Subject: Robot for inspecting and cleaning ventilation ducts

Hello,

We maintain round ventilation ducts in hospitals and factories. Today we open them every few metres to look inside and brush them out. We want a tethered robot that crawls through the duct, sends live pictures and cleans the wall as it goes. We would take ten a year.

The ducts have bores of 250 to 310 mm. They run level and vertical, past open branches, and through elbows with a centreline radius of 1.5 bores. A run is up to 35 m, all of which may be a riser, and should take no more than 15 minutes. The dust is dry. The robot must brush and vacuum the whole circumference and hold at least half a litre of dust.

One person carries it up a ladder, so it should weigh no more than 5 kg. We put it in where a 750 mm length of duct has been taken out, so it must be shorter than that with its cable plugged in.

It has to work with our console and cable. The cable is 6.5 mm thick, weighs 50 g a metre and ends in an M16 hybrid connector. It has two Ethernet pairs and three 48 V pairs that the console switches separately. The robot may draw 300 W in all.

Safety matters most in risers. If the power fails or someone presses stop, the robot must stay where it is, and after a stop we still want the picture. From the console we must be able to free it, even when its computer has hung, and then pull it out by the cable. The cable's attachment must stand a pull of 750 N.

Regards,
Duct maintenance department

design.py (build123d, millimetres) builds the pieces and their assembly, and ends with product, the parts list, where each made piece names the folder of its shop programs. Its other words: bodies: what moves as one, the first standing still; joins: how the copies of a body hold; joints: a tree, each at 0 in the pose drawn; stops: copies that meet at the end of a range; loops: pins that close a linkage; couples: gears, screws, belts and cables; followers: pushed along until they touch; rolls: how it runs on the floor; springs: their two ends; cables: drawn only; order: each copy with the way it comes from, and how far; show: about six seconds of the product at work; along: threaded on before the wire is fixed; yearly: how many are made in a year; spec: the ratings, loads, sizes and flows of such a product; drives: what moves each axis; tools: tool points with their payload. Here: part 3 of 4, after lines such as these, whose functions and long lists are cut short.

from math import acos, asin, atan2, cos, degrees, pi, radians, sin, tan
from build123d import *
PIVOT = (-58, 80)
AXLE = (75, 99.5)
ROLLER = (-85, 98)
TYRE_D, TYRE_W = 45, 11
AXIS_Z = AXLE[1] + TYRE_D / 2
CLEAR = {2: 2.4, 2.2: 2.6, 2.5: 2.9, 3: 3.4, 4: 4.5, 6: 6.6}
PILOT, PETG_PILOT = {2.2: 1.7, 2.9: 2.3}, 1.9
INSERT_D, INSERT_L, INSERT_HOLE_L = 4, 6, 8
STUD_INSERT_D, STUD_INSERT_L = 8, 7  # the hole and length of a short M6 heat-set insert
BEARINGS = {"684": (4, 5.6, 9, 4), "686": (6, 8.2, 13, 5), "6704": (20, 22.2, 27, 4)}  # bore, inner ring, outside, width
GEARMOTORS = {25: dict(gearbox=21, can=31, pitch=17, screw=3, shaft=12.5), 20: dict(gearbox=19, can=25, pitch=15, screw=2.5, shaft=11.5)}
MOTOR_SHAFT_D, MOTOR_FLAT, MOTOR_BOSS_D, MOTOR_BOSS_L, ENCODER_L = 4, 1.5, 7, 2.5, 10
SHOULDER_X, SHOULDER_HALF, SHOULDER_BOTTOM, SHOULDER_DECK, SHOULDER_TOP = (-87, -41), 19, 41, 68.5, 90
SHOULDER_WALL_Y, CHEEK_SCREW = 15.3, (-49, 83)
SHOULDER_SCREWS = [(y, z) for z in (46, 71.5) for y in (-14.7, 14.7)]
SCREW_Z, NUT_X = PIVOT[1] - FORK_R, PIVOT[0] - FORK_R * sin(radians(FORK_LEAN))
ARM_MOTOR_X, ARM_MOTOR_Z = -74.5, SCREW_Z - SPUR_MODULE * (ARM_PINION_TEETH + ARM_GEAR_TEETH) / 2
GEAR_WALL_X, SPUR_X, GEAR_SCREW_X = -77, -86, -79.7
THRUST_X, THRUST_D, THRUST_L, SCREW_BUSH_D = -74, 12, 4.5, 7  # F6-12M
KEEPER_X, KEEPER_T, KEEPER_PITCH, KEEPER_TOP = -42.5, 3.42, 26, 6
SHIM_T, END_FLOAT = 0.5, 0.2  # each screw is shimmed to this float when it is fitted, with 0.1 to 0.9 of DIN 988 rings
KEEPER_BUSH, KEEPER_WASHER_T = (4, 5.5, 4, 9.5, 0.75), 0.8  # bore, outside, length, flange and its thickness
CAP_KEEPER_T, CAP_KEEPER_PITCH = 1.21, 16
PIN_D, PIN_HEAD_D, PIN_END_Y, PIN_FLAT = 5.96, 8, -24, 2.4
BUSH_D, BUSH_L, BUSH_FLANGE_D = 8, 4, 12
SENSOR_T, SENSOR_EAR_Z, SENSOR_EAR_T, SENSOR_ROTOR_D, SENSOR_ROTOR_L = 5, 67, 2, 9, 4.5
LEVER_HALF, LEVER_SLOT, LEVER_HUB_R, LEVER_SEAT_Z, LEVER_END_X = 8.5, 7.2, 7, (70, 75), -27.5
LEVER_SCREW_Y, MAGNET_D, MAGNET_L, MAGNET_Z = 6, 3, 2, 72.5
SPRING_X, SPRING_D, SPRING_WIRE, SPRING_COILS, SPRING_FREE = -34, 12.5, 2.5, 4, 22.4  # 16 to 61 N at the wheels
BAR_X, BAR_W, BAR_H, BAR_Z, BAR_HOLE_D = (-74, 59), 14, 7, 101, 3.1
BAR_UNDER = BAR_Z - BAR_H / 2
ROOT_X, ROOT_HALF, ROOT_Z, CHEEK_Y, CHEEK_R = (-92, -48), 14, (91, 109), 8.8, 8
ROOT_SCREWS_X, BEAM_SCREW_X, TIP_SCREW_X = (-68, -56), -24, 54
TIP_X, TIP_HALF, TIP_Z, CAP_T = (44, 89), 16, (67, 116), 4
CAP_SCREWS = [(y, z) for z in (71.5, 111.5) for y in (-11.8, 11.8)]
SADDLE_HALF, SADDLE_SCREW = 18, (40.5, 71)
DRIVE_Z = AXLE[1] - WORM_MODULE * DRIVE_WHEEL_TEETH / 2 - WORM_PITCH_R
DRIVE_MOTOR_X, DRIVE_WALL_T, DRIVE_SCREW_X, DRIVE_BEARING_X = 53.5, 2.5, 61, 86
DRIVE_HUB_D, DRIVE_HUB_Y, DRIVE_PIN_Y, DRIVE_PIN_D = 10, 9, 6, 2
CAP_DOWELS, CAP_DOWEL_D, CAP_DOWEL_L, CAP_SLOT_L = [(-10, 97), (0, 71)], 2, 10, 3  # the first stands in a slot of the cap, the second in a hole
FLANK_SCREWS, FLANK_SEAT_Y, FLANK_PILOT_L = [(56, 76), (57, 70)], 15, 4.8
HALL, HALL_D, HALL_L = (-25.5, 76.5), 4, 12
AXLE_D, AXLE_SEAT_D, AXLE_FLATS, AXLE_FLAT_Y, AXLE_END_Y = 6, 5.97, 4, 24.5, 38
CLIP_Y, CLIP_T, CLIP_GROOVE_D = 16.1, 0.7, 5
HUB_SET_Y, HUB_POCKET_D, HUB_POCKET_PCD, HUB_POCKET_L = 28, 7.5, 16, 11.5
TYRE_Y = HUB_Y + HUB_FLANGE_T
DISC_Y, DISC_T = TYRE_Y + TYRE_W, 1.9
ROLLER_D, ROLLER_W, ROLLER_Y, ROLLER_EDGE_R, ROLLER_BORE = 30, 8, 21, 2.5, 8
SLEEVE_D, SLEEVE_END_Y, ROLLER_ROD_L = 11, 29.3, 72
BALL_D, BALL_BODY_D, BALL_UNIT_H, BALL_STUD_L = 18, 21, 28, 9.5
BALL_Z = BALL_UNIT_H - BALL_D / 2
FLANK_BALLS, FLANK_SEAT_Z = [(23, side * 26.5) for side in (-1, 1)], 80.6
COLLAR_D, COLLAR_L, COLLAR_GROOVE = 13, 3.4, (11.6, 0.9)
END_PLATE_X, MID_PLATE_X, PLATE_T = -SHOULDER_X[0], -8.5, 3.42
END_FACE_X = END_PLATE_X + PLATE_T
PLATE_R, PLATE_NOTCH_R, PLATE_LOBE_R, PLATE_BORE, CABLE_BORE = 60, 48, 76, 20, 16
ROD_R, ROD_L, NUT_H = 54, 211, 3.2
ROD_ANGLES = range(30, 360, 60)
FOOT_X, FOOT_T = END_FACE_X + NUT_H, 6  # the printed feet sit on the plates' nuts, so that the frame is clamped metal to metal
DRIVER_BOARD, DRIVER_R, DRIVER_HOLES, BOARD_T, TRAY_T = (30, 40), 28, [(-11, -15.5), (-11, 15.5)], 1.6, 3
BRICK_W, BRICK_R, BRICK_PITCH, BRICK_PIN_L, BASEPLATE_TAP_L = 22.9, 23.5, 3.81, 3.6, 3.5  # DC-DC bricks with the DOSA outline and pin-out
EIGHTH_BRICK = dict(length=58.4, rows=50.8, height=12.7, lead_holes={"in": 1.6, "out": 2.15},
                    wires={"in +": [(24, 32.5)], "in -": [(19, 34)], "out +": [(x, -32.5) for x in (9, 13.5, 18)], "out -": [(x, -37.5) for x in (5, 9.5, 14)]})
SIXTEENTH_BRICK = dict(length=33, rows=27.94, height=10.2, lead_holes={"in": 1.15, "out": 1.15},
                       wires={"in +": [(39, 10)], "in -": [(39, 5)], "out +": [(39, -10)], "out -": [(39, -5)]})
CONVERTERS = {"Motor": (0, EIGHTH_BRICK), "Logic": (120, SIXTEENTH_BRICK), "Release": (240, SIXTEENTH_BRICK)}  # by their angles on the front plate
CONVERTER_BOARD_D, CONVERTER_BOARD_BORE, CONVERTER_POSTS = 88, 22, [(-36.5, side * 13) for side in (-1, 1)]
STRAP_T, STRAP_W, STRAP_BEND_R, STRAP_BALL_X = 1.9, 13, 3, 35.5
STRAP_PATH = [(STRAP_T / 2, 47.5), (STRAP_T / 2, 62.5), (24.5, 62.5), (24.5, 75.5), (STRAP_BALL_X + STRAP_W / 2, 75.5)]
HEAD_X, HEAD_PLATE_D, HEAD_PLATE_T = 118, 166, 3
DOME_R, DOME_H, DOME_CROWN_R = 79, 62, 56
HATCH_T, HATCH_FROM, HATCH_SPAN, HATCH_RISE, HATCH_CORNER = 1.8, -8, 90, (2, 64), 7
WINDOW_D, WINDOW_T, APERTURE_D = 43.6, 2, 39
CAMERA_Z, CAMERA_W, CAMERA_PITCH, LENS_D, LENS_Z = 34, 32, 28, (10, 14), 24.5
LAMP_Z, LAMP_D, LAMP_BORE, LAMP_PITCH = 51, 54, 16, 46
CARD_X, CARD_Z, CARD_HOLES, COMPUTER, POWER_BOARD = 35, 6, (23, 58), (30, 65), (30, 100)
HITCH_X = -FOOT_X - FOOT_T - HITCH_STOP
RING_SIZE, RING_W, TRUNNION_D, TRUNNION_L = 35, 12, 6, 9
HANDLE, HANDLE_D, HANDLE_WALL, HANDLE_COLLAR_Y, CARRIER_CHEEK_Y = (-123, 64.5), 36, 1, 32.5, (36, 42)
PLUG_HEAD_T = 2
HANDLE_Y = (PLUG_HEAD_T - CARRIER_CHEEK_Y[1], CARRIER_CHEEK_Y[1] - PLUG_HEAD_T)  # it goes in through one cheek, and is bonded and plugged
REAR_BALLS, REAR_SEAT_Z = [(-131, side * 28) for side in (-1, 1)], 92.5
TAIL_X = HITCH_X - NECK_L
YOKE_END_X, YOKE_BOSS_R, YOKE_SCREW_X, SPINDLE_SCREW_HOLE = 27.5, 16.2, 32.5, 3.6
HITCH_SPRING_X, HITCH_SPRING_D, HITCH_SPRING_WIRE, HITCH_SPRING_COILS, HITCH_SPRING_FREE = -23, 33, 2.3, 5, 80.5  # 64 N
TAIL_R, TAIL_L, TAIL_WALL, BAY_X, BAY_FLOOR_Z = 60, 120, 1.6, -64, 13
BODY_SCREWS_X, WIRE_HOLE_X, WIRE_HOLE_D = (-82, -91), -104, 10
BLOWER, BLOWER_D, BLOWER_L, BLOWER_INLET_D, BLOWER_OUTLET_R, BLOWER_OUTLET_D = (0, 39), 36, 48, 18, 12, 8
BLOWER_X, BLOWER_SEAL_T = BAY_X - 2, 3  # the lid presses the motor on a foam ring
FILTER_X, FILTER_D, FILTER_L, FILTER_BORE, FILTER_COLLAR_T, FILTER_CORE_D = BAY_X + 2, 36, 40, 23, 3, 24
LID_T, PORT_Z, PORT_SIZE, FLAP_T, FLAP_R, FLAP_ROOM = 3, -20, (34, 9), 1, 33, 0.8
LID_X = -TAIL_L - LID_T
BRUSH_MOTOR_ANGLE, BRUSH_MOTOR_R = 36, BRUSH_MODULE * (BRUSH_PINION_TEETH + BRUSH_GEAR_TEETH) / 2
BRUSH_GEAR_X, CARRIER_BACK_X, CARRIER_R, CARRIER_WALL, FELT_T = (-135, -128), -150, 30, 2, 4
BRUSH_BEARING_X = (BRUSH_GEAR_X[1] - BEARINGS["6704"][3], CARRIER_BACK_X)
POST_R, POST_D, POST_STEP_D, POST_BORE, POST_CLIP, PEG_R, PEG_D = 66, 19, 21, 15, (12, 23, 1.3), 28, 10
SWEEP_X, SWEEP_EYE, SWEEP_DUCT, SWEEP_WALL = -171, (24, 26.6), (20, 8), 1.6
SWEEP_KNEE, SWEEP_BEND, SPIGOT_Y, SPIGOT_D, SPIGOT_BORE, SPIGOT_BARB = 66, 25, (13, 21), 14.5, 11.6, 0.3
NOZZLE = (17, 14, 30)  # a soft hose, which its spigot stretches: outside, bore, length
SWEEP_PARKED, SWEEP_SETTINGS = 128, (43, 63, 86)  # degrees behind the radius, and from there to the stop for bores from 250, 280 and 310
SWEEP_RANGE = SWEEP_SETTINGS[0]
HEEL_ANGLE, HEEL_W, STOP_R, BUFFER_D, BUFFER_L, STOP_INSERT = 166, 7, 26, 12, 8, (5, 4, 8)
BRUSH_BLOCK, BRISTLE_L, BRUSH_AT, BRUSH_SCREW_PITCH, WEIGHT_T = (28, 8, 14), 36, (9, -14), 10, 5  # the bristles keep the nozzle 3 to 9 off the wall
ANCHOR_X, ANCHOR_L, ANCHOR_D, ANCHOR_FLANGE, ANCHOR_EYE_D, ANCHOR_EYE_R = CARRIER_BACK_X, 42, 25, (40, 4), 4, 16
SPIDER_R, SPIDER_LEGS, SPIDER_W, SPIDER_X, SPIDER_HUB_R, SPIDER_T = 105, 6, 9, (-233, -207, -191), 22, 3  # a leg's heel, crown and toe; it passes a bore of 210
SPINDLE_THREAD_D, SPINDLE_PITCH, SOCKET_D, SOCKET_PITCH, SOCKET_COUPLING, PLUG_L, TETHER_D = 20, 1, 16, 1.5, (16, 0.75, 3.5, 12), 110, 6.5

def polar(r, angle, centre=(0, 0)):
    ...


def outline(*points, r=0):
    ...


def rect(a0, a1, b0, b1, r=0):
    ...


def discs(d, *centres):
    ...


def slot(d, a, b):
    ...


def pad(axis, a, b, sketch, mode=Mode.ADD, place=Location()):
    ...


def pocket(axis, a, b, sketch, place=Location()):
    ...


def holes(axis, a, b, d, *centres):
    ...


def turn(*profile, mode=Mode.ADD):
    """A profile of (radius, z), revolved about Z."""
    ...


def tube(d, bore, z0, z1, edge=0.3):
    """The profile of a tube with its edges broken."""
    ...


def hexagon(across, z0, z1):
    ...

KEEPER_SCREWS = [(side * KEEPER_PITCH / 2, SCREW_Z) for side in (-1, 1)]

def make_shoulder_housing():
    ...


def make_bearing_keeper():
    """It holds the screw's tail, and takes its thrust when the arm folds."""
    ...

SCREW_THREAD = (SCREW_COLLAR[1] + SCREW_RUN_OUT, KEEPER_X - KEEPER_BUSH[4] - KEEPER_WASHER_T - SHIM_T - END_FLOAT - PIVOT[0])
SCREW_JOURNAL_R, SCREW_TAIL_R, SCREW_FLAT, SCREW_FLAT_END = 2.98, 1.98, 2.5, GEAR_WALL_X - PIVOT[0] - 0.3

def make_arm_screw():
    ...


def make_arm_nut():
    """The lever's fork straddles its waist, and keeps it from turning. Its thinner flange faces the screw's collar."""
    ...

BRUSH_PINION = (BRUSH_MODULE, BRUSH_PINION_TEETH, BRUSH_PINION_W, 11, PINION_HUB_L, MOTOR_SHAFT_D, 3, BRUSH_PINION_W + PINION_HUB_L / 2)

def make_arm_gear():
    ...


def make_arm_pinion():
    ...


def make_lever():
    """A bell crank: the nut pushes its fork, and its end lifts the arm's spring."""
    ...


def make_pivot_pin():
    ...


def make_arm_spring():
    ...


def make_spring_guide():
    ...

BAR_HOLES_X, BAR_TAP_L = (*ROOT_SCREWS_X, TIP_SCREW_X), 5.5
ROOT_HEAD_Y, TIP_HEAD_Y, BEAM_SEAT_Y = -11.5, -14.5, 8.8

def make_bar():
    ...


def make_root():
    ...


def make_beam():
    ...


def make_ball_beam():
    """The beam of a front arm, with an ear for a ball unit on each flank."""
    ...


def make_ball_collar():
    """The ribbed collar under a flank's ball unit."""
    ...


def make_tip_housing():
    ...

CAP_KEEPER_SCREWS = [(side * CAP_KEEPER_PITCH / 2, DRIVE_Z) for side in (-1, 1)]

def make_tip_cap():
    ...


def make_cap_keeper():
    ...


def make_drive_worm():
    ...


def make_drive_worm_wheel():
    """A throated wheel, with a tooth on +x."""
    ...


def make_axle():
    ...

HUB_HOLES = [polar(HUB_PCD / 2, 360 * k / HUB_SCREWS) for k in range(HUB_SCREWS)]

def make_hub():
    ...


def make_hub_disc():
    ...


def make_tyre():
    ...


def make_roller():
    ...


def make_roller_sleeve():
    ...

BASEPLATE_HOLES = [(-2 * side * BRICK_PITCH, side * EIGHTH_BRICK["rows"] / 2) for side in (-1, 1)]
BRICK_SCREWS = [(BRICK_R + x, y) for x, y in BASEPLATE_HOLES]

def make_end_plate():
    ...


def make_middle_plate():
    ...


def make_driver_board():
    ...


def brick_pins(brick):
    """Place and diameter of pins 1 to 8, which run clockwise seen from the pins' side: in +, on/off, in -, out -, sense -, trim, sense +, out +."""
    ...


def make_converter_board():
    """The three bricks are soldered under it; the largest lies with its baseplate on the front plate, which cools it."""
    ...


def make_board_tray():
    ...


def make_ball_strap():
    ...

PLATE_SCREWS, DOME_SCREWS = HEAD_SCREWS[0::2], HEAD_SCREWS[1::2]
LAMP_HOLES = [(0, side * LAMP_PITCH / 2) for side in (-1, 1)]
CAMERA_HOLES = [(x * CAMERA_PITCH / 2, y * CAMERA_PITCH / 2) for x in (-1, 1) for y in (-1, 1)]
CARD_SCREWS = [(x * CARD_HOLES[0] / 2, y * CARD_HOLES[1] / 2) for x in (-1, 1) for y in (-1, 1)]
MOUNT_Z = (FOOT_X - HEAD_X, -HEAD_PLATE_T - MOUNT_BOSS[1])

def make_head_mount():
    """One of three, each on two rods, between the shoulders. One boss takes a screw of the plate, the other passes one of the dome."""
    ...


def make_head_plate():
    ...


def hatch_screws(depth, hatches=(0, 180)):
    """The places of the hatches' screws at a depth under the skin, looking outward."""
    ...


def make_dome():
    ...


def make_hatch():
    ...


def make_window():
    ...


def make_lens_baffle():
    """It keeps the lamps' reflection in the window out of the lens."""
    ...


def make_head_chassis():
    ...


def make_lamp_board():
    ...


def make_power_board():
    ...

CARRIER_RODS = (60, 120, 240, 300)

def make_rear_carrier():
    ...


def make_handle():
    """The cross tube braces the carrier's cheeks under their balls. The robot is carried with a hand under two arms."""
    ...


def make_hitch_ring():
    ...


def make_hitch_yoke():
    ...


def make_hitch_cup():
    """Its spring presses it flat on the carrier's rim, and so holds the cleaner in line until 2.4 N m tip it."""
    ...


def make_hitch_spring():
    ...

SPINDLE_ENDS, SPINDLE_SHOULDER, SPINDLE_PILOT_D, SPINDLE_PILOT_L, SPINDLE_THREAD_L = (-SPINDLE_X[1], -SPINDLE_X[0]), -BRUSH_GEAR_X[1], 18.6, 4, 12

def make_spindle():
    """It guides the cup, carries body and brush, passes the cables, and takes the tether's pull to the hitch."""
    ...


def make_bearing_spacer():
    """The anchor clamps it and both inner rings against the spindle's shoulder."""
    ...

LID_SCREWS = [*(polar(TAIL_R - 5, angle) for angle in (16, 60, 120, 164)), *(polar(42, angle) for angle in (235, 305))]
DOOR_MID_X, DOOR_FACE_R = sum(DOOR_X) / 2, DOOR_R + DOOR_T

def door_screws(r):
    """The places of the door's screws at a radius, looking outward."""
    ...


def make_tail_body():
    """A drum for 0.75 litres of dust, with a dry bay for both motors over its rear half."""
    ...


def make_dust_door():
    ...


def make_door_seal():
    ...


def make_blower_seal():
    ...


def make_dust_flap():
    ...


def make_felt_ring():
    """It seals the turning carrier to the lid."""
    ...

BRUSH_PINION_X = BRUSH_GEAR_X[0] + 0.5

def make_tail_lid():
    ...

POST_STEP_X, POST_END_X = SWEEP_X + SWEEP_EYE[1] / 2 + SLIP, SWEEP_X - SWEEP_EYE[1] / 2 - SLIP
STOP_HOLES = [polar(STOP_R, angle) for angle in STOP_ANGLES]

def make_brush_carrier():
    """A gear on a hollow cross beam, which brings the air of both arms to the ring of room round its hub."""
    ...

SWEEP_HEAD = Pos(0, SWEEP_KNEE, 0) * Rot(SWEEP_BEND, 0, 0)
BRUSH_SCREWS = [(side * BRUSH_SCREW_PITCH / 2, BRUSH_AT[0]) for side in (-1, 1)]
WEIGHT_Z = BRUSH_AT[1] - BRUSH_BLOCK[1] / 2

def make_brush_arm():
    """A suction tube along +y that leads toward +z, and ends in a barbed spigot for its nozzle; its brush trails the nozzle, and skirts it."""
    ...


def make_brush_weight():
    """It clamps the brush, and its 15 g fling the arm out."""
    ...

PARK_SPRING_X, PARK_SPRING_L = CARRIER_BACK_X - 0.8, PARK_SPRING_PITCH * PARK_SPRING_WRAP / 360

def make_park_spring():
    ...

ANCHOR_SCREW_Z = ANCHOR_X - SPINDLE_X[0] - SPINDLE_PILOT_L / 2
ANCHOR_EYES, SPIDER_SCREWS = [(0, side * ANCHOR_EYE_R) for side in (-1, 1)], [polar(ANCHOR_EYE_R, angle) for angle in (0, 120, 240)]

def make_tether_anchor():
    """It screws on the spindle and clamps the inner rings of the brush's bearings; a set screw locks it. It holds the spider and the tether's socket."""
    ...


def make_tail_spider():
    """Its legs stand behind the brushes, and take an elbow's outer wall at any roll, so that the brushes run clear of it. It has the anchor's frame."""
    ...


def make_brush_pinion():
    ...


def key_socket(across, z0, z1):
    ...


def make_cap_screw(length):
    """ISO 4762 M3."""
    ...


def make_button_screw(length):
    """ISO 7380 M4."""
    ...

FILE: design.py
def make_thumb_screw(length):
    """DIN 653 M3."""
    with BuildPart() as screw:
        turn((0, -length), (1.14, -length), (1.5, 0.36 - length), (1.5, 0), (6, 0), (6, 2.2), (5.7, 2.5), (0, 2.5))
    return screw.part


def make_pan_screw(d, length):
    """ISO 7045, or a tapping screw in the sizes 2.2 and 2.9."""
    head_d, head_h = {2: (4, 1.6), 2.2: (4.2, 1.8), 2.5: (5, 2.1), 2.9: (5.5, 2.4), 3: (5.6, 2.4)}[d]
    tip_r, tip_l = (0.1 * d, 0.8 * d) if d in PILOT else (0.38 * d, 0.12 * d)
    with BuildPart() as screw:
        turn((0, -length), (tip_r, -length), (d / 2, tip_l - length), (d / 2, 0), (head_d / 2, 0), (head_d / 2, 0.45 * head_h), (0.3 * head_d, head_h), (0, head_h))
        for a, b in ((0.26 * head_d, 0.06 * head_d), (0.06 * head_d, 0.26 * head_d)):
            pocket("Z", 0.45 * head_h, head_h, rect(-a, a, -b, b))
    return screw.part


def make_set_screw(d, length):
    with BuildPart() as screw:
        turn((0, -length), (0.38 * d, -length), (d / 2, 0.12 * d - length), (d / 2, 0), (0, 0))
        key_socket(d / 2, -0.39 * length, 0)
    return screw.part


def make_nut(d, kind="plain"):
    across, height = {3: (5.5, 2.4), 4: (7, NUT_H), 6: (10, 4.8 if kind == "dome" else 5.2)}[d]
    r, edge = across / 2, 0.11 * d
    with BuildPart() as nut:
        hexagon(across, 0, height)
        turn((0, 0), (r, 0), (1.16 * r, edge), (1.16 * r, height - edge), (r, height), (0, height), mode=Mode.INTERSECT)
        if kind == "lock":
            turn((0, height), (0.95 * r, height), (0.8 * r, d + 1), (0, d + 1))
        if kind == "dome":
            pad("Z", height, 7.25, discs(9.5))
            with Locations((0, 0, 7.25)):
                Sphere(4.75, arc_size1=0, align=(Align.CENTER, Align.CENTER, Align.MIN))
        holes("Z", 0, 7.2, d)
    return nut.part


def make_ring(d, bore, z0, z1):
    """A washer, spacer, insert or bearing ring."""
    with BuildPart() as ring:
        pad("Z", z0, z1, discs(d))
        holes("Z", z0, z1, bore)
    return ring.part


def make_bearing(name):
    bore, inner_d, d, w = BEARINGS[name]
    return make_ring(inner_d, bore, 0, w), make_ring(d, inner_d + 0.1, 0, w)


def make_pin(d, z0, z1):
    """A dowel or a threaded rod."""
    with BuildPart() as pin:
        pad("Z", z0, z1, discs(d))
        chamfer(pin.edges().filter_by(GeomType.CIRCLE), d / 10)
    return pin.part


def make_clip(groove_d, d, t):
    """DIN 6799, open toward -x."""
    with BuildPart() as clip:
        pad("Z", 0, t, discs(d))
        holes("Z", 0, t, groove_d)
        pocket("Z", 0, t, rect(-d, 0, -0.42 * groove_d, 0.42 * groove_d))
    return clip.part


def make_bush(bore, d, length, flange_d, flange_t):
    """Its flange lies under z = 0."""
    end = length - flange_t
    with BuildPart() as bush:
        turn((bore / 2, -flange_t), (flange_d / 2, -flange_t), (flange_d / 2, 0), (d / 2, 0), (d / 2, end - 0.4), (d / 2 - 0.4, end), (bore / 2, end))
    return bush.part


def make_snap_bush(wall):
    """Its flange lies under the wall, and its barbs spring out above it."""
    r, i = PLATE_BORE / 2 - 0.05, CABLE_BORE / 2
    with BuildPart() as bush:
        turn((i, -1.5), (r + 1.5, -1.5), (r + 1.5, 0), (r, 0), (r, wall + 0.1), (r + 0.4, wall + 0.1), (r - 0.3, wall + 1.8), (r - 1, wall + 1.8), (r - 1, 0), (i, -0.5))
    return bush.part

def make_tube_plug():
    """Its two thin ribs stand proud of the tube's bore, and fold back as it is driven in."""
    r, ribs, proud = HANDLE_D / 2 - HANDLE_WALL, (-7, -3), 0.4
    with BuildPart() as plug:
        turn((0, 0), (r - 1.7, 0), (r - 1.7, -9), (r - 0.5, -9), *(p for z in ribs for p in ((r - 0.5, z - 1), (r + proud, z - 0.4), (r + proud, z), (r - 0.5, z))),
             (r - 0.5, 0), (HANDLE_D / 2, 0), (HANDLE_D / 2, PLUG_HEAD_T), (0, PLUG_HEAD_T))
    return plug.part


def motor_threads(d):
    motor = GEARMOTORS[d]
    return [{"male": False, "d": motor["screw"], "pitch": 0.5 if d == 25 else 0.45, "from": [0, y, 0], "to": [0, y, -5]} for y in (-motor["pitch"] / 2, motor["pitch"] / 2)]


def make_gearmotor(d, encoder=False):
    """Its face on z = 0, its body below."""
    motor = GEARMOTORS[d]
    tail = -motor["gearbox"] - motor["can"]
    with BuildPart() as case:
        turn((0, tail), (d / 2 - 1, tail), (d / 2 - 0.3, tail + 0.7), (d / 2 - 0.3, -motor["gearbox"]), (d / 2, -motor["gearbox"]), (d / 2, 0), (MOTOR_BOSS_D / 2, 0), (MOTOR_BOSS_D / 2, MOTOR_BOSS_L), (0, MOTOR_BOSS_L))
        if encoder:
            pad("Z", tail - 4, tail, discs(d - 2))
            pad("Z", tail - ENCODER_L, tail, discs(d - 10))
        holes("Z", -6, MOTOR_BOSS_L, MOTOR_SHAFT_D + 0.04)
        holes("Z", -5, 0, motor["screw"], *((0, side * motor["pitch"] / 2) for side in (-1, 1)))
    return case.part


def make_motor_shaft(d):
    """Its flat faces +x."""
    with BuildPart() as shaft:
        pad("Z", -6, GEARMOTORS[d]["shaft"], discs(MOTOR_SHAFT_D - 0.02))
        pocket("Z", MOTOR_BOSS_L + 0.5, GEARMOTORS[d]["shaft"], rect(MOTOR_FLAT, 3, -3, 3))
    return shaft.part


def make_sensor_case():
    ear = (0, SENSOR_EAR_Z - PIVOT[1])
    with BuildPart() as case:
        pad("Z", 0, SENSOR_T, rect(-7.5, 7.5, -8, 8.5, 1.5))
        pad("Z", 0, SENSOR_EAR_T, slot(6, (0, 0), ear))
        holes("Z", 0, SENSOR_T, SENSOR_ROTOR_D + 0.1)
        holes("Z", 0, SENSOR_EAR_T, CLEAR[2.2], ear)
    return case.part


def make_sensor_rotor():
    with BuildSketch() as bore:
        Circle(3)
        add(rect(PIN_FLAT, 4, -3, 3), mode=Mode.SUBTRACT)
    with BuildPart() as rotor:
        pad("Z", 0, SENSOR_ROTOR_L, discs(SENSOR_ROTOR_D))
        pocket("Z", 0, SENSOR_T, bore.sketch)
    return rotor.part


def make_ball_housing():
    r, rim = BALL_BODY_D / 2, BALL_Z + 1.5
    with BuildPart() as housing:
        with BuildSketch(Plane.XZ):
            with BuildLine():
                Polyline((6, 4), (6, 3), (3, 3), (3, 0.5 - BALL_STUD_L), (2.5, -BALL_STUD_L), (0, -BALL_STUD_L), (0, rim), (r - 0.8, rim), (r, rim - 1.5), (r, 12))
                ThreePointArc((r, 12), (9.2, 7.5), (6, 4))
            make_face()
        revolve(axis=Axis.Z)
        turn((0, 0), (6.2, 0), (6.5, 0.5), (6.5, 1.5), (5.8, 2), (5.8, 3), (0, 3))
        with Locations((0, 0, BALL_Z)):
            Sphere(BALL_D / 2 + 0.04, mode=Mode.SUBTRACT)
    return housing.part


def make_ball():
    with BuildPart() as ball:
        with Locations((0, 0, BALL_Z)):
            Sphere(BALL_D / 2)
    return ball.part


def make_converter(brick, inserts=()):
    """It hangs under z = 0, its pins above."""
    with BuildPart() as converter:
        pad("Z", -brick["height"], 0, rect(-BRICK_W / 2, BRICK_W / 2, -brick["length"] / 2, brick["length"] / 2, 1))
        for centre, d in brick_pins(brick):
            pad("Z", 0, BRICK_PIN_L, discs(d, centre))
        for centre in inserts:
            holes("Z", -brick["height"], BASEPLATE_TAP_L - brick["height"], 3, centre)
    return converter.part


def make_computer():
    w, length = COMPUTER
    with BuildPart() as computer:
        pad("Z", 0, BOARD_T, rect(-w / 2, w / 2, -length / 2, length / 2, 3))
        holes("Z", 0, BOARD_T, 2.7, *CARD_SCREWS)
        pad("Z", 0, 15, rect(-w / 2, 6, -24, -8))
        pad("Z", 0, 8, rect(-7, 7, -4, 12))
        pad("Z", 0, 10, rect(9, 14, -24, 24))
        pad("Z", 0, 7, rect(-w / 2, -9, 15, 24))
    return computer.part


def make_camera():
    with BuildPart() as camera:
        pad("Z", 0, BOARD_T, rect(-CAMERA_W / 2 - 0.5, CAMERA_W / 2 + 0.5, -CAMERA_W / 2 - 0.5, CAMERA_W / 2 + 0.5, 2))
        holes("Z", 0, BOARD_T, 2.4, *CAMERA_HOLES)
        pad("Z", 0, 11, rect(-8, 8, -8, 8, 1))
        turn((0, 0), (6, 0), (6, 20), (LENS_D[1] / 2, 20), (LENS_D[1] / 2, LENS_Z), (LENS_D[0] / 2, LENS_Z), (4, LENS_Z - 1), (0, LENS_Z - 0.5))
    return camera.part


BLOWER_FACE_T, IMPELLER_Z = 5, 15


def make_blower_case():
    """Its inlet on z = 0."""
    with BuildPart() as case:
        turn(*tube(BLOWER_D, BLOWER_INLET_D, 0, BLOWER_FACE_T + 1, 0.4))
        pad("Z", BLOWER_FACE_T, BLOWER_L, discs(BLOWER_D))
        holes("Z", BLOWER_FACE_T, IMPELLER_Z, BLOWER_D - 2)
        holes("Z", IMPELLER_Z, BLOWER_L, BLOWER_OUTLET_D, *(polar(BLOWER_OUTLET_R, angle) for angle in range(0, 360, 60)))
        holes("Z", IMPELLER_Z, IMPELLER_Z + 20, 3.04)
    return case.part


def make_impeller():
    with BuildPart() as impeller:
        turn((0, 6), (2.5, 6), (5, 11), (14, 13), (14, 14), (1.5, 14), (1.5, IMPELLER_Z + 20), (0, IMPELLER_Z + 20))
        for angle in range(0, 360, 45):
            pad("Z", 7, 13.5, slot(0.8, polar(4, angle), polar(13.4, angle + 35)))
    return impeller.part


def make_brush():
    """Its block about the origin, its tufts along +z."""
    length, thick, high = BRUSH_BLOCK
    with BuildPart() as brush:
        pad("Y", -thick / 2, thick / 2, rect(-length / 2, length / 2, -high / 2, high / 2, 1))
        holes("Y", -thick, thick, CLEAR[3], *((x, 0) for x, _ in BRUSH_SCREWS))
        with Locations((0, 0, high / 2)):
            with GridLocations(5.4, 0, 5, 1):
                Cone(1.8, 2.6, BRISTLE_L, align=(Align.CENTER, Align.CENTER, Align.MIN))
    return brush.part


def make_filter():
    """A pleated cartridge; its rubber collar lies under it, on z = 0."""
    with BuildPart() as cartridge:
        pad("Z", FILTER_COLLAR_T, FILTER_L, outline(*(polar(FILTER_D / 2 - 0.5 - 4 * (k % 2), 7.5 * k) for k in range(48))))
        pad("Z", FILTER_L - 2, FILTER_L, discs(FILTER_D))
        holes("Z", 0, FILTER_L - 2, FILTER_CORE_D)
    return cartridge.part


def make_tether_socket():
    d, _, start, end = SOCKET_COUPLING
    with BuildPart() as socket:
        pad("Z", -7, 0, discs(SOCKET_D))
        hexagon(19, 0, start)
        pad("Z", start, end, discs(d))
        holes("Z", start + 1, end, d - 3)
        holes("Z", -7, -2, 8)
    return socket.part


def make_tether_plug():
    """Its long boot keeps the tether on the axis until it is well behind the brushes."""
    d, _, start, end = SOCKET_COUPLING
    with BuildPart() as plug:
        turn((d / 2, start + 1), (10, start + 1), (10, 18), (8.5, 19), (8.5, 45), (6.5, 48), (TETHER_D / 2 + 1.2, PLUG_L), (TETHER_D / 2, PLUG_L), (TETHER_D / 2, PLUG_L - 5), (0, PLUG_L - 5), (0, end), (d / 2, end))
    return plug.part


# ---- Places
X, Y, Z = Vector(1, 0, 0), Vector(0, 1, 0), Vector(0, 0, 1)
SIDES = (-1, 1)


def at(origin, z_dir, x_dir=None):
    return Location(Plane(origin, x_dir=x_dir or (X if z_dir.Z else Z), z_dir=z_dir))


def across(centre, y, outward, x_dir=None):
    """On an axis that runs across an arm."""
    return at((centre[0], y, centre[1]), outward * Y, x_dir)


def both(centre, y):
    return [across(centre, side * y, side) for side in SIDES]


CORE = Pos(0, 0, AXIS_Z)
ARMS = [CORE * Rot(-angle, 0, 0) for angle in (60, 180, 300)] + [CORE * Rot(-angle, 0, 0) * Rot(0, 0, 180) for angle in (0, 120, 240)]
FRONT_ARMS, REAR_ARMS = range(3), range(3, 6)  # by where their wheels are; the front ones have ball units on their flanks
LOWEST_ARM = 1
HEAD, HITCH, TAIL = CORE * at((HEAD_X, 0, 0), X), CORE * Pos(HITCH_X, 0, 0), CORE * Pos(TAIL_X, 0, 0)
FRONT_PLATE, REAR_PLATE, MID_PLATE = CORE * at((END_PLATE_X, 0, 0), X), CORE * at((-END_PLATE_X, 0, 0), -X, -Z), CORE * at((MID_PLATE_X, 0, 0), X)
BOARD_X = (MID_PLATE_X - TRAY_T, -MID_PLATE_X - PLATE_T - TRAY_T)
BOARDS = [arm * at((BOARD_X[k in REAR_ARMS], 0, DRIVER_R), -X) for k, arm in enumerate(ARMS)]  # each faces its own shoulder
CONVERTER_CARD = FRONT_PLATE * Pos(0, 0, PLATE_T + EIGHTH_BRICK["height"])
BRICKS = {name: CONVERTER_CARD * Rot(0, 0, angle) * Pos(BRICK_R, 0, 0) for name, (angle, _) in CONVERTERS.items()}
STRAPS = [CORE * at((-END_FACE_X, 0, 0), side * Z, -X) for side in SIDES]
POWER_CARD, COMPUTER_CARD = (HEAD * Pos(side * CARD_X, 0, CARD_Z) for side in SIDES)
RODS = [polar(ROD_R, angle + 30) for angle in ROD_ANGLES]
HUBS = both(AXLE, 0)
ARM_MOTOR, DRIVE_MOTOR = at((ARM_MOTOR_X, 0, ARM_MOTOR_Z), -X, -Z), at((DRIVE_MOTOR_X, 0, DRIVE_Z), X)
BRUSH_MOTOR, VACUUM_MOTOR = TAIL * Rot(BRUSH_MOTOR_ANGLE, 0, 0) * at((-TAIL_L, BRUSH_MOTOR_R, 0), -X, Y), TAIL * at((BLOWER_X, *BLOWER), -X)
POSTS = [TAIL * Rot(angle, 0, 0) * Pos(0, POST_R, 0) for angle in (0, 180)]
SWEEPS = [post * Pos(SWEEP_X, 0, 0) * Rot(-SWEEP_PARKED, 0, 0) for post in POSTS]
STOP_INSERTS = [post * at((CARRIER_BACK_X, *p), -X) for post in POSTS for p in STOP_HOLES]
STOPS = STOP_INSERTS[SWEEP_SETTINGS.index(SWEEP_RANGE)::len(STOP_HOLES)]
PARK_SPRINGS = [post * at((PARK_SPRING_X, 0, 0), -X, Y) for post in POSTS]
SPINDLE_SCREWS = [TAIL * place for place in (*both((YOKE_SCREW_X, 0), YOKE_BOSS_R), *(Pos(x, 0, YOKE_BOSS_R) for x in BODY_SCREWS_X))]
SOCKET, ANCHORAGE = TAIL * at((ANCHOR_X - ANCHOR_L, 0, 0), -X), TAIL * at((ANCHOR_X, 0, 0), -X, Y + Z)
TRUNNIONS = [HITCH * at(way * RING_SIZE / 2, way) for way in (-Y, Y, -Z, Z)]
WASHER_T, SPRING_WASHER_T, JOURNAL_WASHER_T, SET_SCREW_L, PINION_SCREW_L = 0.5, 1, 0.3, 4, 3
JOURNAL_END_X = DRIVE_BEARING_X + BEARINGS["684"][3]
SET_SCREW_R = MOTOR_FLAT + SET_SCREW_L
HERE = [Location()]

ON_ARM = {
    "Shoulder housing": HERE,
    "Shoulder insert": [at((SHOULDER_X[0], *p), -X) for p in SHOULDER_SCREWS],
    "Shoulder screw": [at((-END_FACE_X, *p), -X) for p in SHOULDER_SCREWS],
    "Cheek screw": [across(CHEEK_SCREW, SHOULDER_HALF, 1)],
    "Pivot bush": both(PIVOT, SHOULDER_WALL_Y),
    "Arm motor": [ARM_MOTOR],
    "Arm motor shaft": [ARM_MOTOR],
    "Arm motor screw": [at((GEAR_WALL_X, side * GEARMOTORS[20]["pitch"] / 2, ARM_MOTOR_Z), -X) for side in SIDES],
    "Arm pinion": [at((SPUR_X, 0, ARM_MOTOR_Z), X, -Z)],
    "Pinion set screw": [at((GEAR_SCREW_X, 0, ARM_MOTOR_Z - MOTOR_FLAT - PINION_SCREW_L), -Z)],
    "Arm gear": [at((SPUR_X, 0, SCREW_Z), X)],
    "Gear set screw": [at((GEAR_SCREW_X, 0, SCREW_Z + SCREW_FLAT + SET_SCREW_L), Z)],
    "Arm screw": [at((PIVOT[0], 0, SCREW_Z), X)],
    "Arm nut": [at((NUT_X, 0, SCREW_Z), X)],
    "Screw bush": [at((GEAR_WALL_X, 0, SCREW_Z), X)],
    "Thrust bearing": [at((THRUST_X, 0, SCREW_Z), X)],
    "Thrust bearing race": [at((THRUST_X, 0, SCREW_Z), X)],
    "Screw shim": [at((PIVOT[0] + SCREW_THREAD[1], 0, SCREW_Z), X)],
    "Screw washer": [at((PIVOT[0] + SCREW_THREAD[1] + SHIM_T, 0, SCREW_Z), X)],
    "Keeper bush": [at((KEEPER_X, 0, SCREW_Z), X)],
    "Bearing keeper": [at((KEEPER_X, 0, SCREW_Z), X, Y)],
    "Keeper insert": [at((KEEPER_X, *p), X) for p in KEEPER_SCREWS],
    "Keeper screw": [at((KEEPER_X + KEEPER_T, *p), X) for p in KEEPER_SCREWS],
    "Lever": HERE,
    "Lever magnet": [at((LEVER_END_X - MAGNET_L, 0, MAGNET_Z), X)],
    "Force sensor": [at((HALL[0], 0, HALL[1]), X)],
    "Lever set screw": [at((PIVOT[0] - PIN_FLAT - 4, LEVER_SCREW_Y, PIVOT[1]), -X)],
    "Pivot pin": [across(PIVOT, 0, 1, -X)],
    "Angle sensor": [across(PIVOT, -SHOULDER_HALF, -1, X)],
    "Angle sensor rotor": [across(PIVOT, PIN_END_Y, 1, -X)],
    "Sensor screw": [across((PIVOT[0], SENSOR_EAR_Z), -SHOULDER_HALF - SENSOR_EAR_T, -1)],
    "Pin washer": [across(PIVOT, PIN_END_Y, -1)],
    "Pin screw": [across(PIVOT, PIN_END_Y - WASHER_T, -1)],
    "Arm spring": [Pos(SPRING_X, 0, LEVER_SEAT_Z[1])],
    "Spring guide": [at((SPRING_X, 0, BAR_UNDER), -Z)],
    "Spring washer": [at((SPRING_X, 0, LEVER_SEAT_Z[0]), -Z)],
    "Spring bolt": [at((SPRING_X, 0, LEVER_SEAT_Z[0] - SPRING_WASHER_T), -Z)],
    "Bar": HERE,
    "Root": HERE,
    "Root screw": [across((x, BAR_Z), ROOT_HEAD_Y, -1) for x in ROOT_SCREWS_X],
    "Beam screw": both((BEAM_SCREW_X, BAR_Z), BEAM_SEAT_Y),
    "Tip screw": [across((TIP_SCREW_X, BAR_Z), TIP_HEAD_Y, -1)],
    "Bar nut": [across((x, BAR_Z), y, 1) for x, y in zip(BAR_HOLES_X, (ROOT_HALF, ROOT_HALF, TIP_HALF))],
    "Saddle screw": both(SADDLE_SCREW, SADDLE_HALF),
    "Tip housing": HERE,
    "Tip cap": HERE,
    "Cap insert": [at((TIP_X[1], *p), X) for p in CAP_SCREWS],
    "Cap screw": [at((TIP_X[1] + CAP_T, *p), X) for p in CAP_SCREWS],
    "Cap dowel": [at((TIP_X[1] + CAP_T, *p), -X) for p in CAP_DOWELS],
    "Flank screw": [across(p, side * FLANK_SEAT_Y, side) for side in SIDES for p in FLANK_SCREWS],
    "Wheel motor": [DRIVE_MOTOR],
    "Wheel motor shaft": [DRIVE_MOTOR * Rot(0, 0, 90)],
    "Wheel motor screw": [at((DRIVE_MOTOR_X + DRIVE_WALL_T, side * GEARMOTORS[25]["pitch"] / 2, DRIVE_Z), X) for side in SIDES],
    "Drive worm": [at((AXLE[0], 0, DRIVE_Z), X)],
    "Worm set screw": [across((DRIVE_SCREW_X, DRIVE_Z), -SET_SCREW_R, -1)],
    "Drive worm bearing inner": [at((DRIVE_BEARING_X, 0, DRIVE_Z), X)],
    "Drive worm bearing outer": [at((DRIVE_BEARING_X, 0, DRIVE_Z), X)],
    "Cap keeper": [at((DRIVE_BEARING_X, 0, DRIVE_Z), -X, Y)],
    "Cap keeper screw": [at((DRIVE_BEARING_X - CAP_KEEPER_T, *p), -X) for p in CAP_KEEPER_SCREWS],
    "Journal washer": [at((JOURNAL_END_X, 0, DRIVE_Z), X)],
    "Journal screw": [at((JOURNAL_END_X + JOURNAL_WASHER_T, 0, DRIVE_Z), X)],
    "Drive worm wheel": [across(AXLE, 0, 1, -Z)],
    "Axle pin": [at((AXLE[0] - DRIVE_HUB_D / 2, DRIVE_PIN_Y, AXLE[1]), X)],
    "Axle": [across(AXLE, 0, 1, -Z)],
    "Axle bearing inner": both(AXLE, TIP_HALF - BEARINGS["686"][3]),
    "Axle bearing outer": both(AXLE, TIP_HALF - BEARINGS["686"][3]),
    "Axle clip": both(AXLE, CLIP_Y + 0.05),
    "Hub": HUBS,
    "Hub set screw": [hub * at((0, AXLE_FLATS / 2 + 10, HUB_SET_Y), Y) for hub in HUBS],
    "Tyre": both(AXLE, TYRE_Y + TYRE_W / 2),
    "Hub disc": both(AXLE, DISC_Y),
    "Hub screw": [hub * Pos(*p, DISC_Y + DISC_T) for hub in HUBS for p in HUB_HOLES],
    "Roller rod": [across(ROLLER, ROLLER_ROD_L / 2, 1)],
    "Roller sleeve": both(ROLLER, 0),
    "Roller": both(ROLLER, ROLLER_Y),
    "Dome nut": both(ROLLER, SLEEVE_END_Y),
}
ON_FRONT_ARM = {"Ball beam": HERE, **dict.fromkeys(("Ear insert", "Ball collar"), [Pos(*p, FLANK_SEAT_Z) for p in FLANK_BALLS])}
ON_REAR_ARM = {"Beam": HERE}
BALLS = [
    *((f"arm {k + 1}", ARMS[k] * Pos(*p, FLANK_SEAT_Z + COLLAR_L)) for k in FRONT_ARMS for p in FLANK_BALLS),
    *(("core", strap * at((STRAP_BALL_X, STRAP_PATH[-1][1] + STRAP_T / 2, 0), Y)) for strap in STRAPS),
    *(("core", CORE * Pos(*p, REAR_SEAT_Z)) for p in REAR_BALLS),
]
ROD_NUT_ROWS = [(MID_PLATE_X, -1), (MID_PLATE_X + PLATE_T, 1), (-END_PLATE_X, 1), (END_PLATE_X, -1), (END_FACE_X, 1)]
CARRIER_NUTS = [polar(ROD_R, angle) for angle in CARRIER_RODS]


def arms_with(name):
    """The arms that carry a piece, and its places on each."""
    return next((arms, places[name]) for arms, places in ((range(len(ARMS)), ON_ARM), (FRONT_ARMS, ON_FRONT_ARM), (REAR_ARMS, ON_REAR_ARM)) if name in places)


def on_arms(name, piece):
    arms, places = arms_with(name)
    return [ARMS[k] * place * piece for k in arms for place in places]


if __name__ == "__main__":
    insert, washer = make_ring(INSERT_D, 3, -INSERT_L, 0), make_ring(7, 3.2, 0, WASHER_T)
    cap_6, cap_8, cap_10, cap_20, cap_30 = (make_cap_screw(length) for length in (6, 8, 10, 20, 30))
    stud_insert, thumb_screw, brush_screw = make_ring(STUD_INSERT_D, 6, -STUD_INSERT_L, 0), make_thumb_screw(10), make_pan_screw(2.9, 19)
    short_tapping, tapping, long_tapping, set_screw = make_pan_screw(2.2, 4.5), make_pan_screw(2.2, 6.5), make_pan_screw(2.9, 9.5), make_set_screw(3, SET_SCREW_L)
    nut_4, nut_6, lock_nut_3, lock_nut = make_nut(4), make_nut(6), make_nut(3, "lock"), make_nut(4, "lock")
    bearing = {name: make_bearing(name) for name in BEARINGS}
    end_plate, driver_board, tray, rod, snap_bush = make_end_plate(), make_driver_board(), make_board_tray(), make_pin(4, -ROD_L, 0), make_snap_bush(PLATE_T)
    strap, head_mount, hatch, brush = make_ball_strap(), make_head_mount(), make_hatch(), make_brush()
    small_converter, board_spacer = make_converter(SIXTEENTH_BRICK), make_ring(6, 3.2, -EIGHTH_BRICK["height"], 0)
    nozzle, stop_insert = make_ring(*NOZZLE[:2], 0, NOZZLE[2]), make_ring(*STOP_INSERT[:2], -STOP_INSERT[2], 0)
    buffer = make_ring(BUFFER_D, TRUNNION_D - 0.2, (TRUNNION_L - BUFFER_L) / 2, (TRUNNION_L + BUFFER_L) / 2)
    trunnion, hitch_screw = make_ring(TRUNNION_D, 4.2, 0, TRUNNION_L), make_button_screw(16)
    ball_housing, ball, motor_screw = make_ball_housing(), make_ball(), make_pan_screw(3, 6)
    brush_arm, weight, park_spring, post_clip = make_brush_arm(), make_brush_weight(), make_park_spring(), make_clip(*POST_CLIP)
    assembly = Compound(children=[
        MID_PLATE * make_middle_plate(),  # Middle plate-1
        *[place * end_plate for place in (REAR_PLATE, FRONT_PLATE)],  # End plate
        *[place * snap_bush for place in (MID_PLATE, REAR_PLATE, FRONT_PLATE)],  # Cable bush
        *[CORE * at((ROD_L / 2, *p), X) * rod for p in RODS],  # Tie rod
        *[CORE * at((x, *p), way * X) * nut_4 for x, way in ROD_NUT_ROWS for p in RODS],  # Rod nut
        *[CORE * at((-END_FACE_X, *p), -X) * nut_4 for p in CARRIER_NUTS],  # Rear plate nut
        *[CORE * at((FOOT_X + FOOT_T, *p), X) * lock_nut for p in RODS],  # Mount nut
        *[CORE * at((-FOOT_X - FOOT_T, *p), -X) * lock_nut for p in CARRIER_NUTS],  # Carrier nut
        *[place * driver_board for place in BOARDS],  # Driver board
        *[place * Pos(0, 0, -TRAY_T) * tray for place in BOARDS],  # Board tray
        *[place * Pos(*p, BOARD_T) * cap_8 for place in BOARDS for p in DRIVER_HOLES],  # Board screw
        CONVERTER_CARD * make_converter_board(),  # Converter board-1
        BRICKS["Motor"] * make_converter(EIGHTH_BRICK, BASEPLATE_HOLES),  # Motor converter-1
        BRICKS["Logic"] * small_converter,  # Logic converter-1
        BRICKS["Release"] * small_converter,  # Release converter-1
        *[FRONT_PLATE * at((*p, 0), -Z) * cap_6 for p in BRICK_SCREWS],  # Converter screw
        *[CONVERTER_CARD * Pos(*p, 0) * board_spacer for p in CONVERTER_POSTS],  # Board spacer
        *[CONVERTER_CARD * Pos(*p, BOARD_T) * cap_20 for p in CONVERTER_POSTS],  # Spacer screw
        *[place * strap for place in STRAPS],  # Ball strap
        *[place * at((STRAP_T, ROD_R, 0), X) * lock_nut for place in STRAPS],  # Strap nut
        *[place * at((STRAP_BALL_X, STRAP_PATH[-1][1] - STRAP_T / 2, 0), -Y) * nut_6 for place in STRAPS],  # Strap ball nut
        *on_arms("Shoulder housing", make_shoulder_housing()),  # Shoulder housing
        *on_arms("Shoulder insert", insert),  # Shoulder insert
        *on_arms("Shoulder screw", cap_10),  # Shoulder screw
        *on_arms("Cheek screw", short_tapping),  # Cheek screw
        *on_arms("Pivot bush", make_bush(6, BUSH_D, BUSH_L + 1, BUSH_FLANGE_D, 1)),  # Pivot bush
        *on_arms("Arm motor", make_gearmotor(20)),  # Arm motor
        *on_arms("Arm motor shaft", make_motor_shaft(20)),  # Arm motor shaft
        *on_arms("Arm motor screw", make_pan_screw(2.5, 6)),  # Arm motor screw
        *on_arms("Arm pinion", make_arm_pinion()),  # Arm pinion
        *on_arms("Pinion set screw", make_set_screw(2.5, PINION_SCREW_L)),  # Pinion set screw
        *on_arms("Arm gear", make_arm_gear()),  # Arm gear
        *on_arms("Gear set screw", set_screw),  # Gear set screw
        *on_arms("Arm screw", make_arm_screw()),  # Arm screw
        *on_arms("Arm nut", make_arm_nut()),  # Arm nut
        *on_arms("Screw bush", make_ring(SCREW_BUSH_D, 6, 0, THRUST_X - GEAR_WALL_X)),  # Screw bush
        *on_arms("Thrust bearing", make_ring(THRUST_D, 6.2, 0, THRUST_L - 1.3)),  # Thrust bearing
        *on_arms("Thrust bearing race", make_ring(THRUST_D - 0.2, 6, THRUST_L - 1.3, THRUST_L)),  # Thrust bearing race
        *on_arms("Screw shim", make_ring(8, 4, 0, SHIM_T)),  # Screw shim
        *on_arms("Screw washer", make_ring(9, 4.3, 0, KEEPER_WASHER_T)),  # Screw washer
        *on_arms("Keeper bush", make_bush(*KEEPER_BUSH)),  # Keeper bush
        *on_arms("Bearing keeper", make_bearing_keeper()),  # Bearing keeper
        *on_arms("Keeper insert", insert),  # Keeper insert
        *on_arms("Keeper screw", cap_8),  # Keeper screw
        *on_arms("Lever", make_lever()),  # Lever
        *on_arms("Lever magnet", make_pin(MAGNET_D, 0, MAGNET_L)),  # Lever magnet
        *on_arms("Force sensor", make_pin(HALL_D, 0, HALL_L)),  # Force sensor
        *on_arms("Lever set screw", make_set_screw(2.5, 4)),  # Lever set screw
        *on_arms("Pivot pin", make_pivot_pin()),  # Pivot pin
        *on_arms("Angle sensor", make_sensor_case()),  # Angle sensor
        *on_arms("Angle sensor rotor", make_sensor_rotor()),  # Angle sensor rotor
        *on_arms("Sensor screw", tapping),  # Sensor screw
        *on_arms("Pin washer", washer),  # Pin washer
        *on_arms("Pin screw", make_pan_screw(3, 5)),  # Pin screw
        *on_arms("Arm spring", make_arm_spring()),  # Arm spring
        *on_arms("Spring guide", make_spring_guide()),  # Spring guide
        *on_arms("Spring washer", make_ring(9, 3.2, 0, SPRING_WASHER_T)),  # Spring washer
        *on_arms("Spring bolt", make_cap_screw(35)),  # Spring bolt
        *on_arms("Bar", make_bar()),  # Bar
        *on_arms("Root", make_root()),  # Root
        *on_arms("Root screw", make_pan_screw(3, 30)),  # Root screw
        *on_arms("Beam", make_beam()),  # Beam
        *on_arms("Ball beam", make_ball_beam()),  # Ball beam
        *on_arms("Ear insert", stud_insert),  # Ear insert
        *on_arms("Ball collar", make_ball_collar()),  # Ball collar
        *on_arms("Beam screw", cap_6),  # Beam screw
        *on_arms("Tip screw", make_pan_screw(3, 35)),  # Tip screw
        *on_arms("Bar nut", lock_nut_3),  # Bar nut
        *on_arms("Saddle screw", make_pan_screw(2.2, 9.5)),  # Saddle screw

        *on_arms("Tip housing", make_tip_housing()),  # Tip housing
        *on_arms("Tip cap", make_tip_cap()),  # Tip cap
        *on_arms("Cap insert", insert),  # Cap insert
        *on_arms("Cap screw", cap_10),  # Cap screw
        *on_arms("Cap dowel", make_pin(CAP_DOWEL_D, 0, CAP_DOWEL_L)),  # Cap dowel
        *on_arms("Flank screw", short_tapping),  # Flank screw
        *on_arms("Wheel motor", make_gearmotor(25, encoder=True)),  # Wheel motor
        *on_arms("Wheel motor shaft", make_motor_shaft(25)),  # Wheel motor shaft
        *on_arms("Wheel motor screw", motor_screw),  # Wheel motor screw
        *on_arms("Drive worm", make_drive_worm()),  # Drive worm
        *on_arms("Worm set screw", set_screw),  # Worm set screw
        *on_arms("Drive worm bearing inner", bearing["684"][0]),  # Drive worm bearing inner
        *on_arms("Drive worm bearing outer", bearing["684"][1]),  # Drive worm bearing outer
        *on_arms("Cap keeper", make_cap_keeper()),  # Cap keeper
        *on_arms("Cap keeper screw", tapping),  # Cap keeper screw
        *on_arms("Journal washer", make_ring(5, 2.2, 0, JOURNAL_WASHER_T)),  # Journal washer
        *on_arms("Journal screw", make_pan_screw(2, 5)),  # Journal screw
        *on_arms("Drive worm wheel", make_drive_worm_wheel()),  # Drive worm wheel
        *on_arms("Axle pin", make_pin(DRIVE_PIN_D, 0, DRIVE_HUB_D)),  # Axle pin
        *on_arms("Axle", make_axle()),  # Axle
        *on_arms("Axle bearing inner", bearing["686"][0]),  # Axle bearing inner
        *on_arms("Axle bearing outer", bearing["686"][1]),  # Axle bearing outer
        *on_arms("Axle clip", make_clip(CLIP_GROOVE_D, 11, CLIP_T)),  # Axle clip
        *on_arms("Hub", make_hub()),  # Hub
        *on_arms("Hub set screw", make_set_screw(3, 10)),  # Hub set screw
        *on_arms("Tyre", make_tyre()),  # Tyre
        *on_arms("Hub disc", make_hub_disc()),  # Hub disc
        *on_arms("Hub screw", make_pan_screw(2, 6)),  # Hub screw
        *on_arms("Roller rod", make_pin(6, -ROLLER_ROD_L, 0)),  # Roller rod
        *on_arms("Roller sleeve", make_roller_sleeve()),  # Roller sleeve
        *on_arms("Roller", make_roller()),  # Roller
        *on_arms("Dome nut", make_nut(6, "dome")),  # Dome nut
        *[place * ball_housing for _, place in BALLS],  # Ball housing
        *[place * ball for _, place in BALLS],  # Ball
        *[place * stud_insert for _, place in BALLS[8:]],  # Stud insert
        *[HEAD * Rot(0, 0, angle) * head_mount for angle in range(0, 360, 120)],  # Head mount
        HEAD * Pos(0, 0, -HEAD_PLATE_T) * make_head_plate(),  # Head plate-1
        HEAD * make_dome(),  # Dome-1
        *[HEAD * Pos(*p, -HEAD_PLATE_T) * insert for p in PLATE_SCREWS],  # Mount insert
        *[HEAD * Pos(*p, 0) * cap_8 for p in PLATE_SCREWS],  # Plate screw
        *[HEAD * at((*p, 0), -Z) * insert for p in DOME_SCREWS],  # Dome insert
        *[HEAD * at((*p, MOUNT_Z[0]), -Z) * cap_30 for p in DOME_SCREWS],  # Dome screw
        *[HEAD * Rot(0, 0, turned) * hatch for turned in (0, 180)],  # Hatch
        *[HEAD * place * tapping for place in hatch_screws(HATCH_T)],  # Hatch screw
        HEAD * Pos(0, 0, DOME_H - WINDOW_T) * make_window(),  # Window-1
        HEAD * make_head_chassis(),  # Head chassis-1
        *[HEAD * at((*p, -HEAD_PLATE_T), -Z) * long_tapping for p in LAMP_HOLES],  # Chassis screw
        COMPUTER_CARD * make_computer(),  # Computer-1
        POWER_CARD * make_power_board(),  # Power board-1
        *[card * Pos(*p, BOARD_T) * tapping for card in (POWER_CARD, COMPUTER_CARD) for p in CARD_SCREWS],  # Card screw
        HEAD * Pos(0, 0, CAMERA_Z) * make_camera(),  # Camera-1
        *[HEAD * Pos(*p, CAMERA_Z + BOARD_T) * tapping for p in CAMERA_HOLES],  # Camera screw
        HEAD * Pos(0, 0, CAMERA_Z + LENS_Z) * make_lens_baffle(),  # Lens baffle-1
        HEAD * Pos(0, 0, LAMP_Z) * make_lamp_board(),  # Lamp board-1
        *[HEAD * Pos(*p, LAMP_Z + BOARD_T) * tapping for p in LAMP_HOLES],  # Lamp screw
        CORE * make_rear_carrier(),  # Rear carrier-1
        CORE * across(HANDLE, 0, 1) * make_handle(),  # Handle-1
        CORE * across(HANDLE, HANDLE_Y[1], 1) * make_tube_plug(),  # Handle plug-1
        HITCH * at((0, 0, 0), X) * make_hitch_ring(),  # Hitch ring-1
        HITCH * at((RING_W / 2, 0, 0), -X) * make_snap_bush(RING_W),  # Hitch bush-1
        *[place * trunnion for place in TRUNNIONS],  # Trunnion
        *[place * Pos(0, 0, TRUNNION_L) * hitch_screw for place in TRUNNIONS],  # Hitch screw
        TAIL * make_hitch_yoke(),  # Hitch yoke-1
        TAIL * make_hitch_cup(),  # Hitch cup-1
        TAIL * at((HITCH_SPRING_X, 0, 0), X) * make_hitch_spring(),  # Hitch spring-1
        TAIL * at((0, 0, 0), -X) * make_spindle(),  # Spindle-1
        *[place * cap_8 for place in SPINDLE_SCREWS],  # Spindle screw
        TAIL * make_tail_body(),  # Tail body-1
        TAIL * at((BAY_X, *BLOWER), -X) * make_blower_seal(),  # Blower seal-1
        VACUUM_MOTOR * make_blower_case(),  # Vacuum motor-1
        VACUUM_MOTOR * make_impeller(),  # Impeller-1
        TAIL * at((FILTER_X, *BLOWER), X) * make_filter(),  # Filter-1
        TAIL * at((FILTER_X, *BLOWER), X) * make_ring(FILTER_D, FILTER_BORE, 0, FILTER_COLLAR_T),  # Filter collar-1
        TAIL * make_door_seal(),  # Door seal-1
        TAIL * make_dust_door(),  # Dust door-1
        *[TAIL * place * insert for place in door_screws(TAIL_R)],  # Door insert
        *[TAIL * place * thumb_screw for place in door_screws(DOOR_FACE_R)],  # Door screw
        TAIL * at((-TAIL_L, 0, 0), X, Y) * make_dust_flap(),  # Dust flap-1
        TAIL * make_tail_lid(),  # Tail lid-1
        *[TAIL * at((-TAIL_L, *p), -X) * insert for p in LID_SCREWS],  # Lid insert
        *[TAIL * at((LID_X, *p), -X) * cap_8 for p in LID_SCREWS],  # Lid screw
        TAIL * at((LID_X, 0, 0), -X) * make_felt_ring(),  # Felt ring-1
        BRUSH_MOTOR * make_gearmotor(25),  # Brush motor-1
        BRUSH_MOTOR * make_motor_shaft(25),  # Brush motor shaft-1
        *[BRUSH_MOTOR * Pos(0, side * GEARMOTORS[25]["pitch"] / 2, LID_T) * motor_screw for side in SIDES],  # Brush motor screw
        BRUSH_MOTOR * at((0, 0, -TAIL_L - BRUSH_PINION_X), -Z) * make_brush_pinion(),  # Brush pinion-1
        BRUSH_MOTOR * at((SET_SCREW_R, 0, -TAIL_L - BRUSH_PINION_X - BRUSH_PINION[-1]), X) * set_screw,  # Brush set screw-1
        TAIL * make_brush_carrier(),  # Brush carrier-1
        *[TAIL * at((x, 0, 0), X) * bearing["6704"][0] for x in BRUSH_BEARING_X],  # Brush bearing inner
        *[TAIL * at((x, 0, 0), X) * bearing["6704"][1] for x in BRUSH_BEARING_X],  # Brush bearing outer
        TAIL * at((BRUSH_BEARING_X[0], 0, 0), -X) * make_bearing_spacer(),  # Bearing spacer-1
        *[place * stop_insert for place in STOP_INSERTS],  # Stop insert
        *[place * trunnion for place in STOPS],  # Stop sleeve
        *[place * buffer for place in STOPS],  # Stop buffer
        *[place * Pos(0, 0, TRUNNION_L) * hitch_screw for place in STOPS],  # Stop screw
        *[place * park_spring for place in PARK_SPRINGS],  # Park spring
        *[sweep * brush_arm for sweep in SWEEPS],  # Brush arm
        *[post * at((POST_END_X - 0.05, 0, 0), -X, Y) * post_clip for post in POSTS],  # Post clip
        *[sweep * SWEEP_HEAD * at((0, SPIGOT_Y[0], 0), Y) * nozzle for sweep in SWEEPS],  # Nozzle
        *[sweep * SWEEP_HEAD * at((0, *BRUSH_AT), Y, X) * brush for sweep in SWEEPS],  # Brush
        *[sweep * SWEEP_HEAD * at((0, BRUSH_AT[0], WEIGHT_Z), -Z) * weight for sweep in SWEEPS],  # Brush weight
        *[sweep * SWEEP_HEAD * at((*p, WEIGHT_Z - WEIGHT_T), -Z) * brush_screw for sweep in SWEEPS for p in BRUSH_SCREWS],  # Brush screw
        ANCHORAGE * make_tether_anchor(),  # Tether anchor-1
        ANCHORAGE * at((SPINDLE_PILOT_D / 2 + SET_SCREW_L, 0, ANCHOR_SCREW_Z), X) * make_set_screw(2.5, SET_SCREW_L),  # Anchor set screw-1
        ANCHORAGE * make_tail_spider(),  # Tail spider-1
        *[ANCHORAGE * Pos(*p, ANCHOR_L + SPIDER_T) * cap_8 for p in SPIDER_SCREWS],  # Spider screw
        SOCKET * make_tether_socket(),  # Tether socket-1
        SOCKET * make_tether_plug(),  # Tether plug-1
    ])


# ---- The product
def spot(frame, p):
    return [round(v, 3) for v in (frame * Pos(*p)).position]


def heading(frame, way):
    return [round(v, 5) for v in (frame * Pos(*way)).position - frame.position]


def each(name, *numbers):
    return [f"{name}-{n}" for n in numbers]


def upto(name, count):
    return each(name, *range(1, count + 1))


def own(k, *names):
    """The copies of these pieces on arm k."""
    return [f"{name}-{arms.index(k) * len(places) + i + 1}" for name, (arms, places) in zip(names, map(arms_with, names)) if k in arms for i in range(len(places))]


def put(frame, copies, way, travel):
    return {"put": copies, "from": heading(frame, way), "travel": travel}


def rings(name, *numbers):
    return each(f"{name} inner", *numbers) + each(f"{name} outer", *numbers)


def ball_unit(n):
    return [f"Ball housing-{n}", f"Ball-{n}"]


def made(name, material, finish, **more):
    return {name: {"folder": name.lower().replace(" ", "_"), "material": material, "finish": finish, **more}}


def bought(what, *names, **more):
    return {name: {"bought": what, **more} for name in names}


def thread(male, d, pitch, z0, z1):
    return {"male": male, "d": d, "pitch": pitch, "from": [0, 0, z0], "to": [0, 0, z1]}


BLACK, RED = "#1b1b1d plastic", "#d8301c plastic"
RED_LEAD, ORANGE_LEAD, YELLOW_LEAD, BLUE_LEAD = "#d8261c", "#e8731a", "#e6c31e", "#2f8fe0"
WHEEL_MOTOR = "DC gear motor 25 mm, 12 V 0.5 A, 9.7:1, 800 rpm, with magnetic encoder"
ARM_GEARMOTOR = "DC gear motor 20 mm, 12 V 0.4 A, 125:1, 110 rpm"
BRUSH_GEARMOTOR = "DC gear motor 25 mm, high power, 12 V 1.4 A, 9.7:1, 1000 rpm"
VACUUM = "brushless vacuum motor 36 x 48, 12 V 60 W, with impeller and driver"
SENSOR = "hollow-shaft potentiometer 10 k, 6 mm flatted bore"
BALL_UNIT = "ball transfer unit, 18 mm acetal ball, stainless body, M6 stud"
THRUST_BEARING = "thrust ball bearing F6-12M, 6 x 12 x 4.5, 2.2 kN static"
BRUSH_BEARING = "sealed thin-section ball bearing 6704, 20 x 27 x 4"
FILTER = "pleated filter cartridge 36 x 40, 200 cm2, with push-on rubber collar"
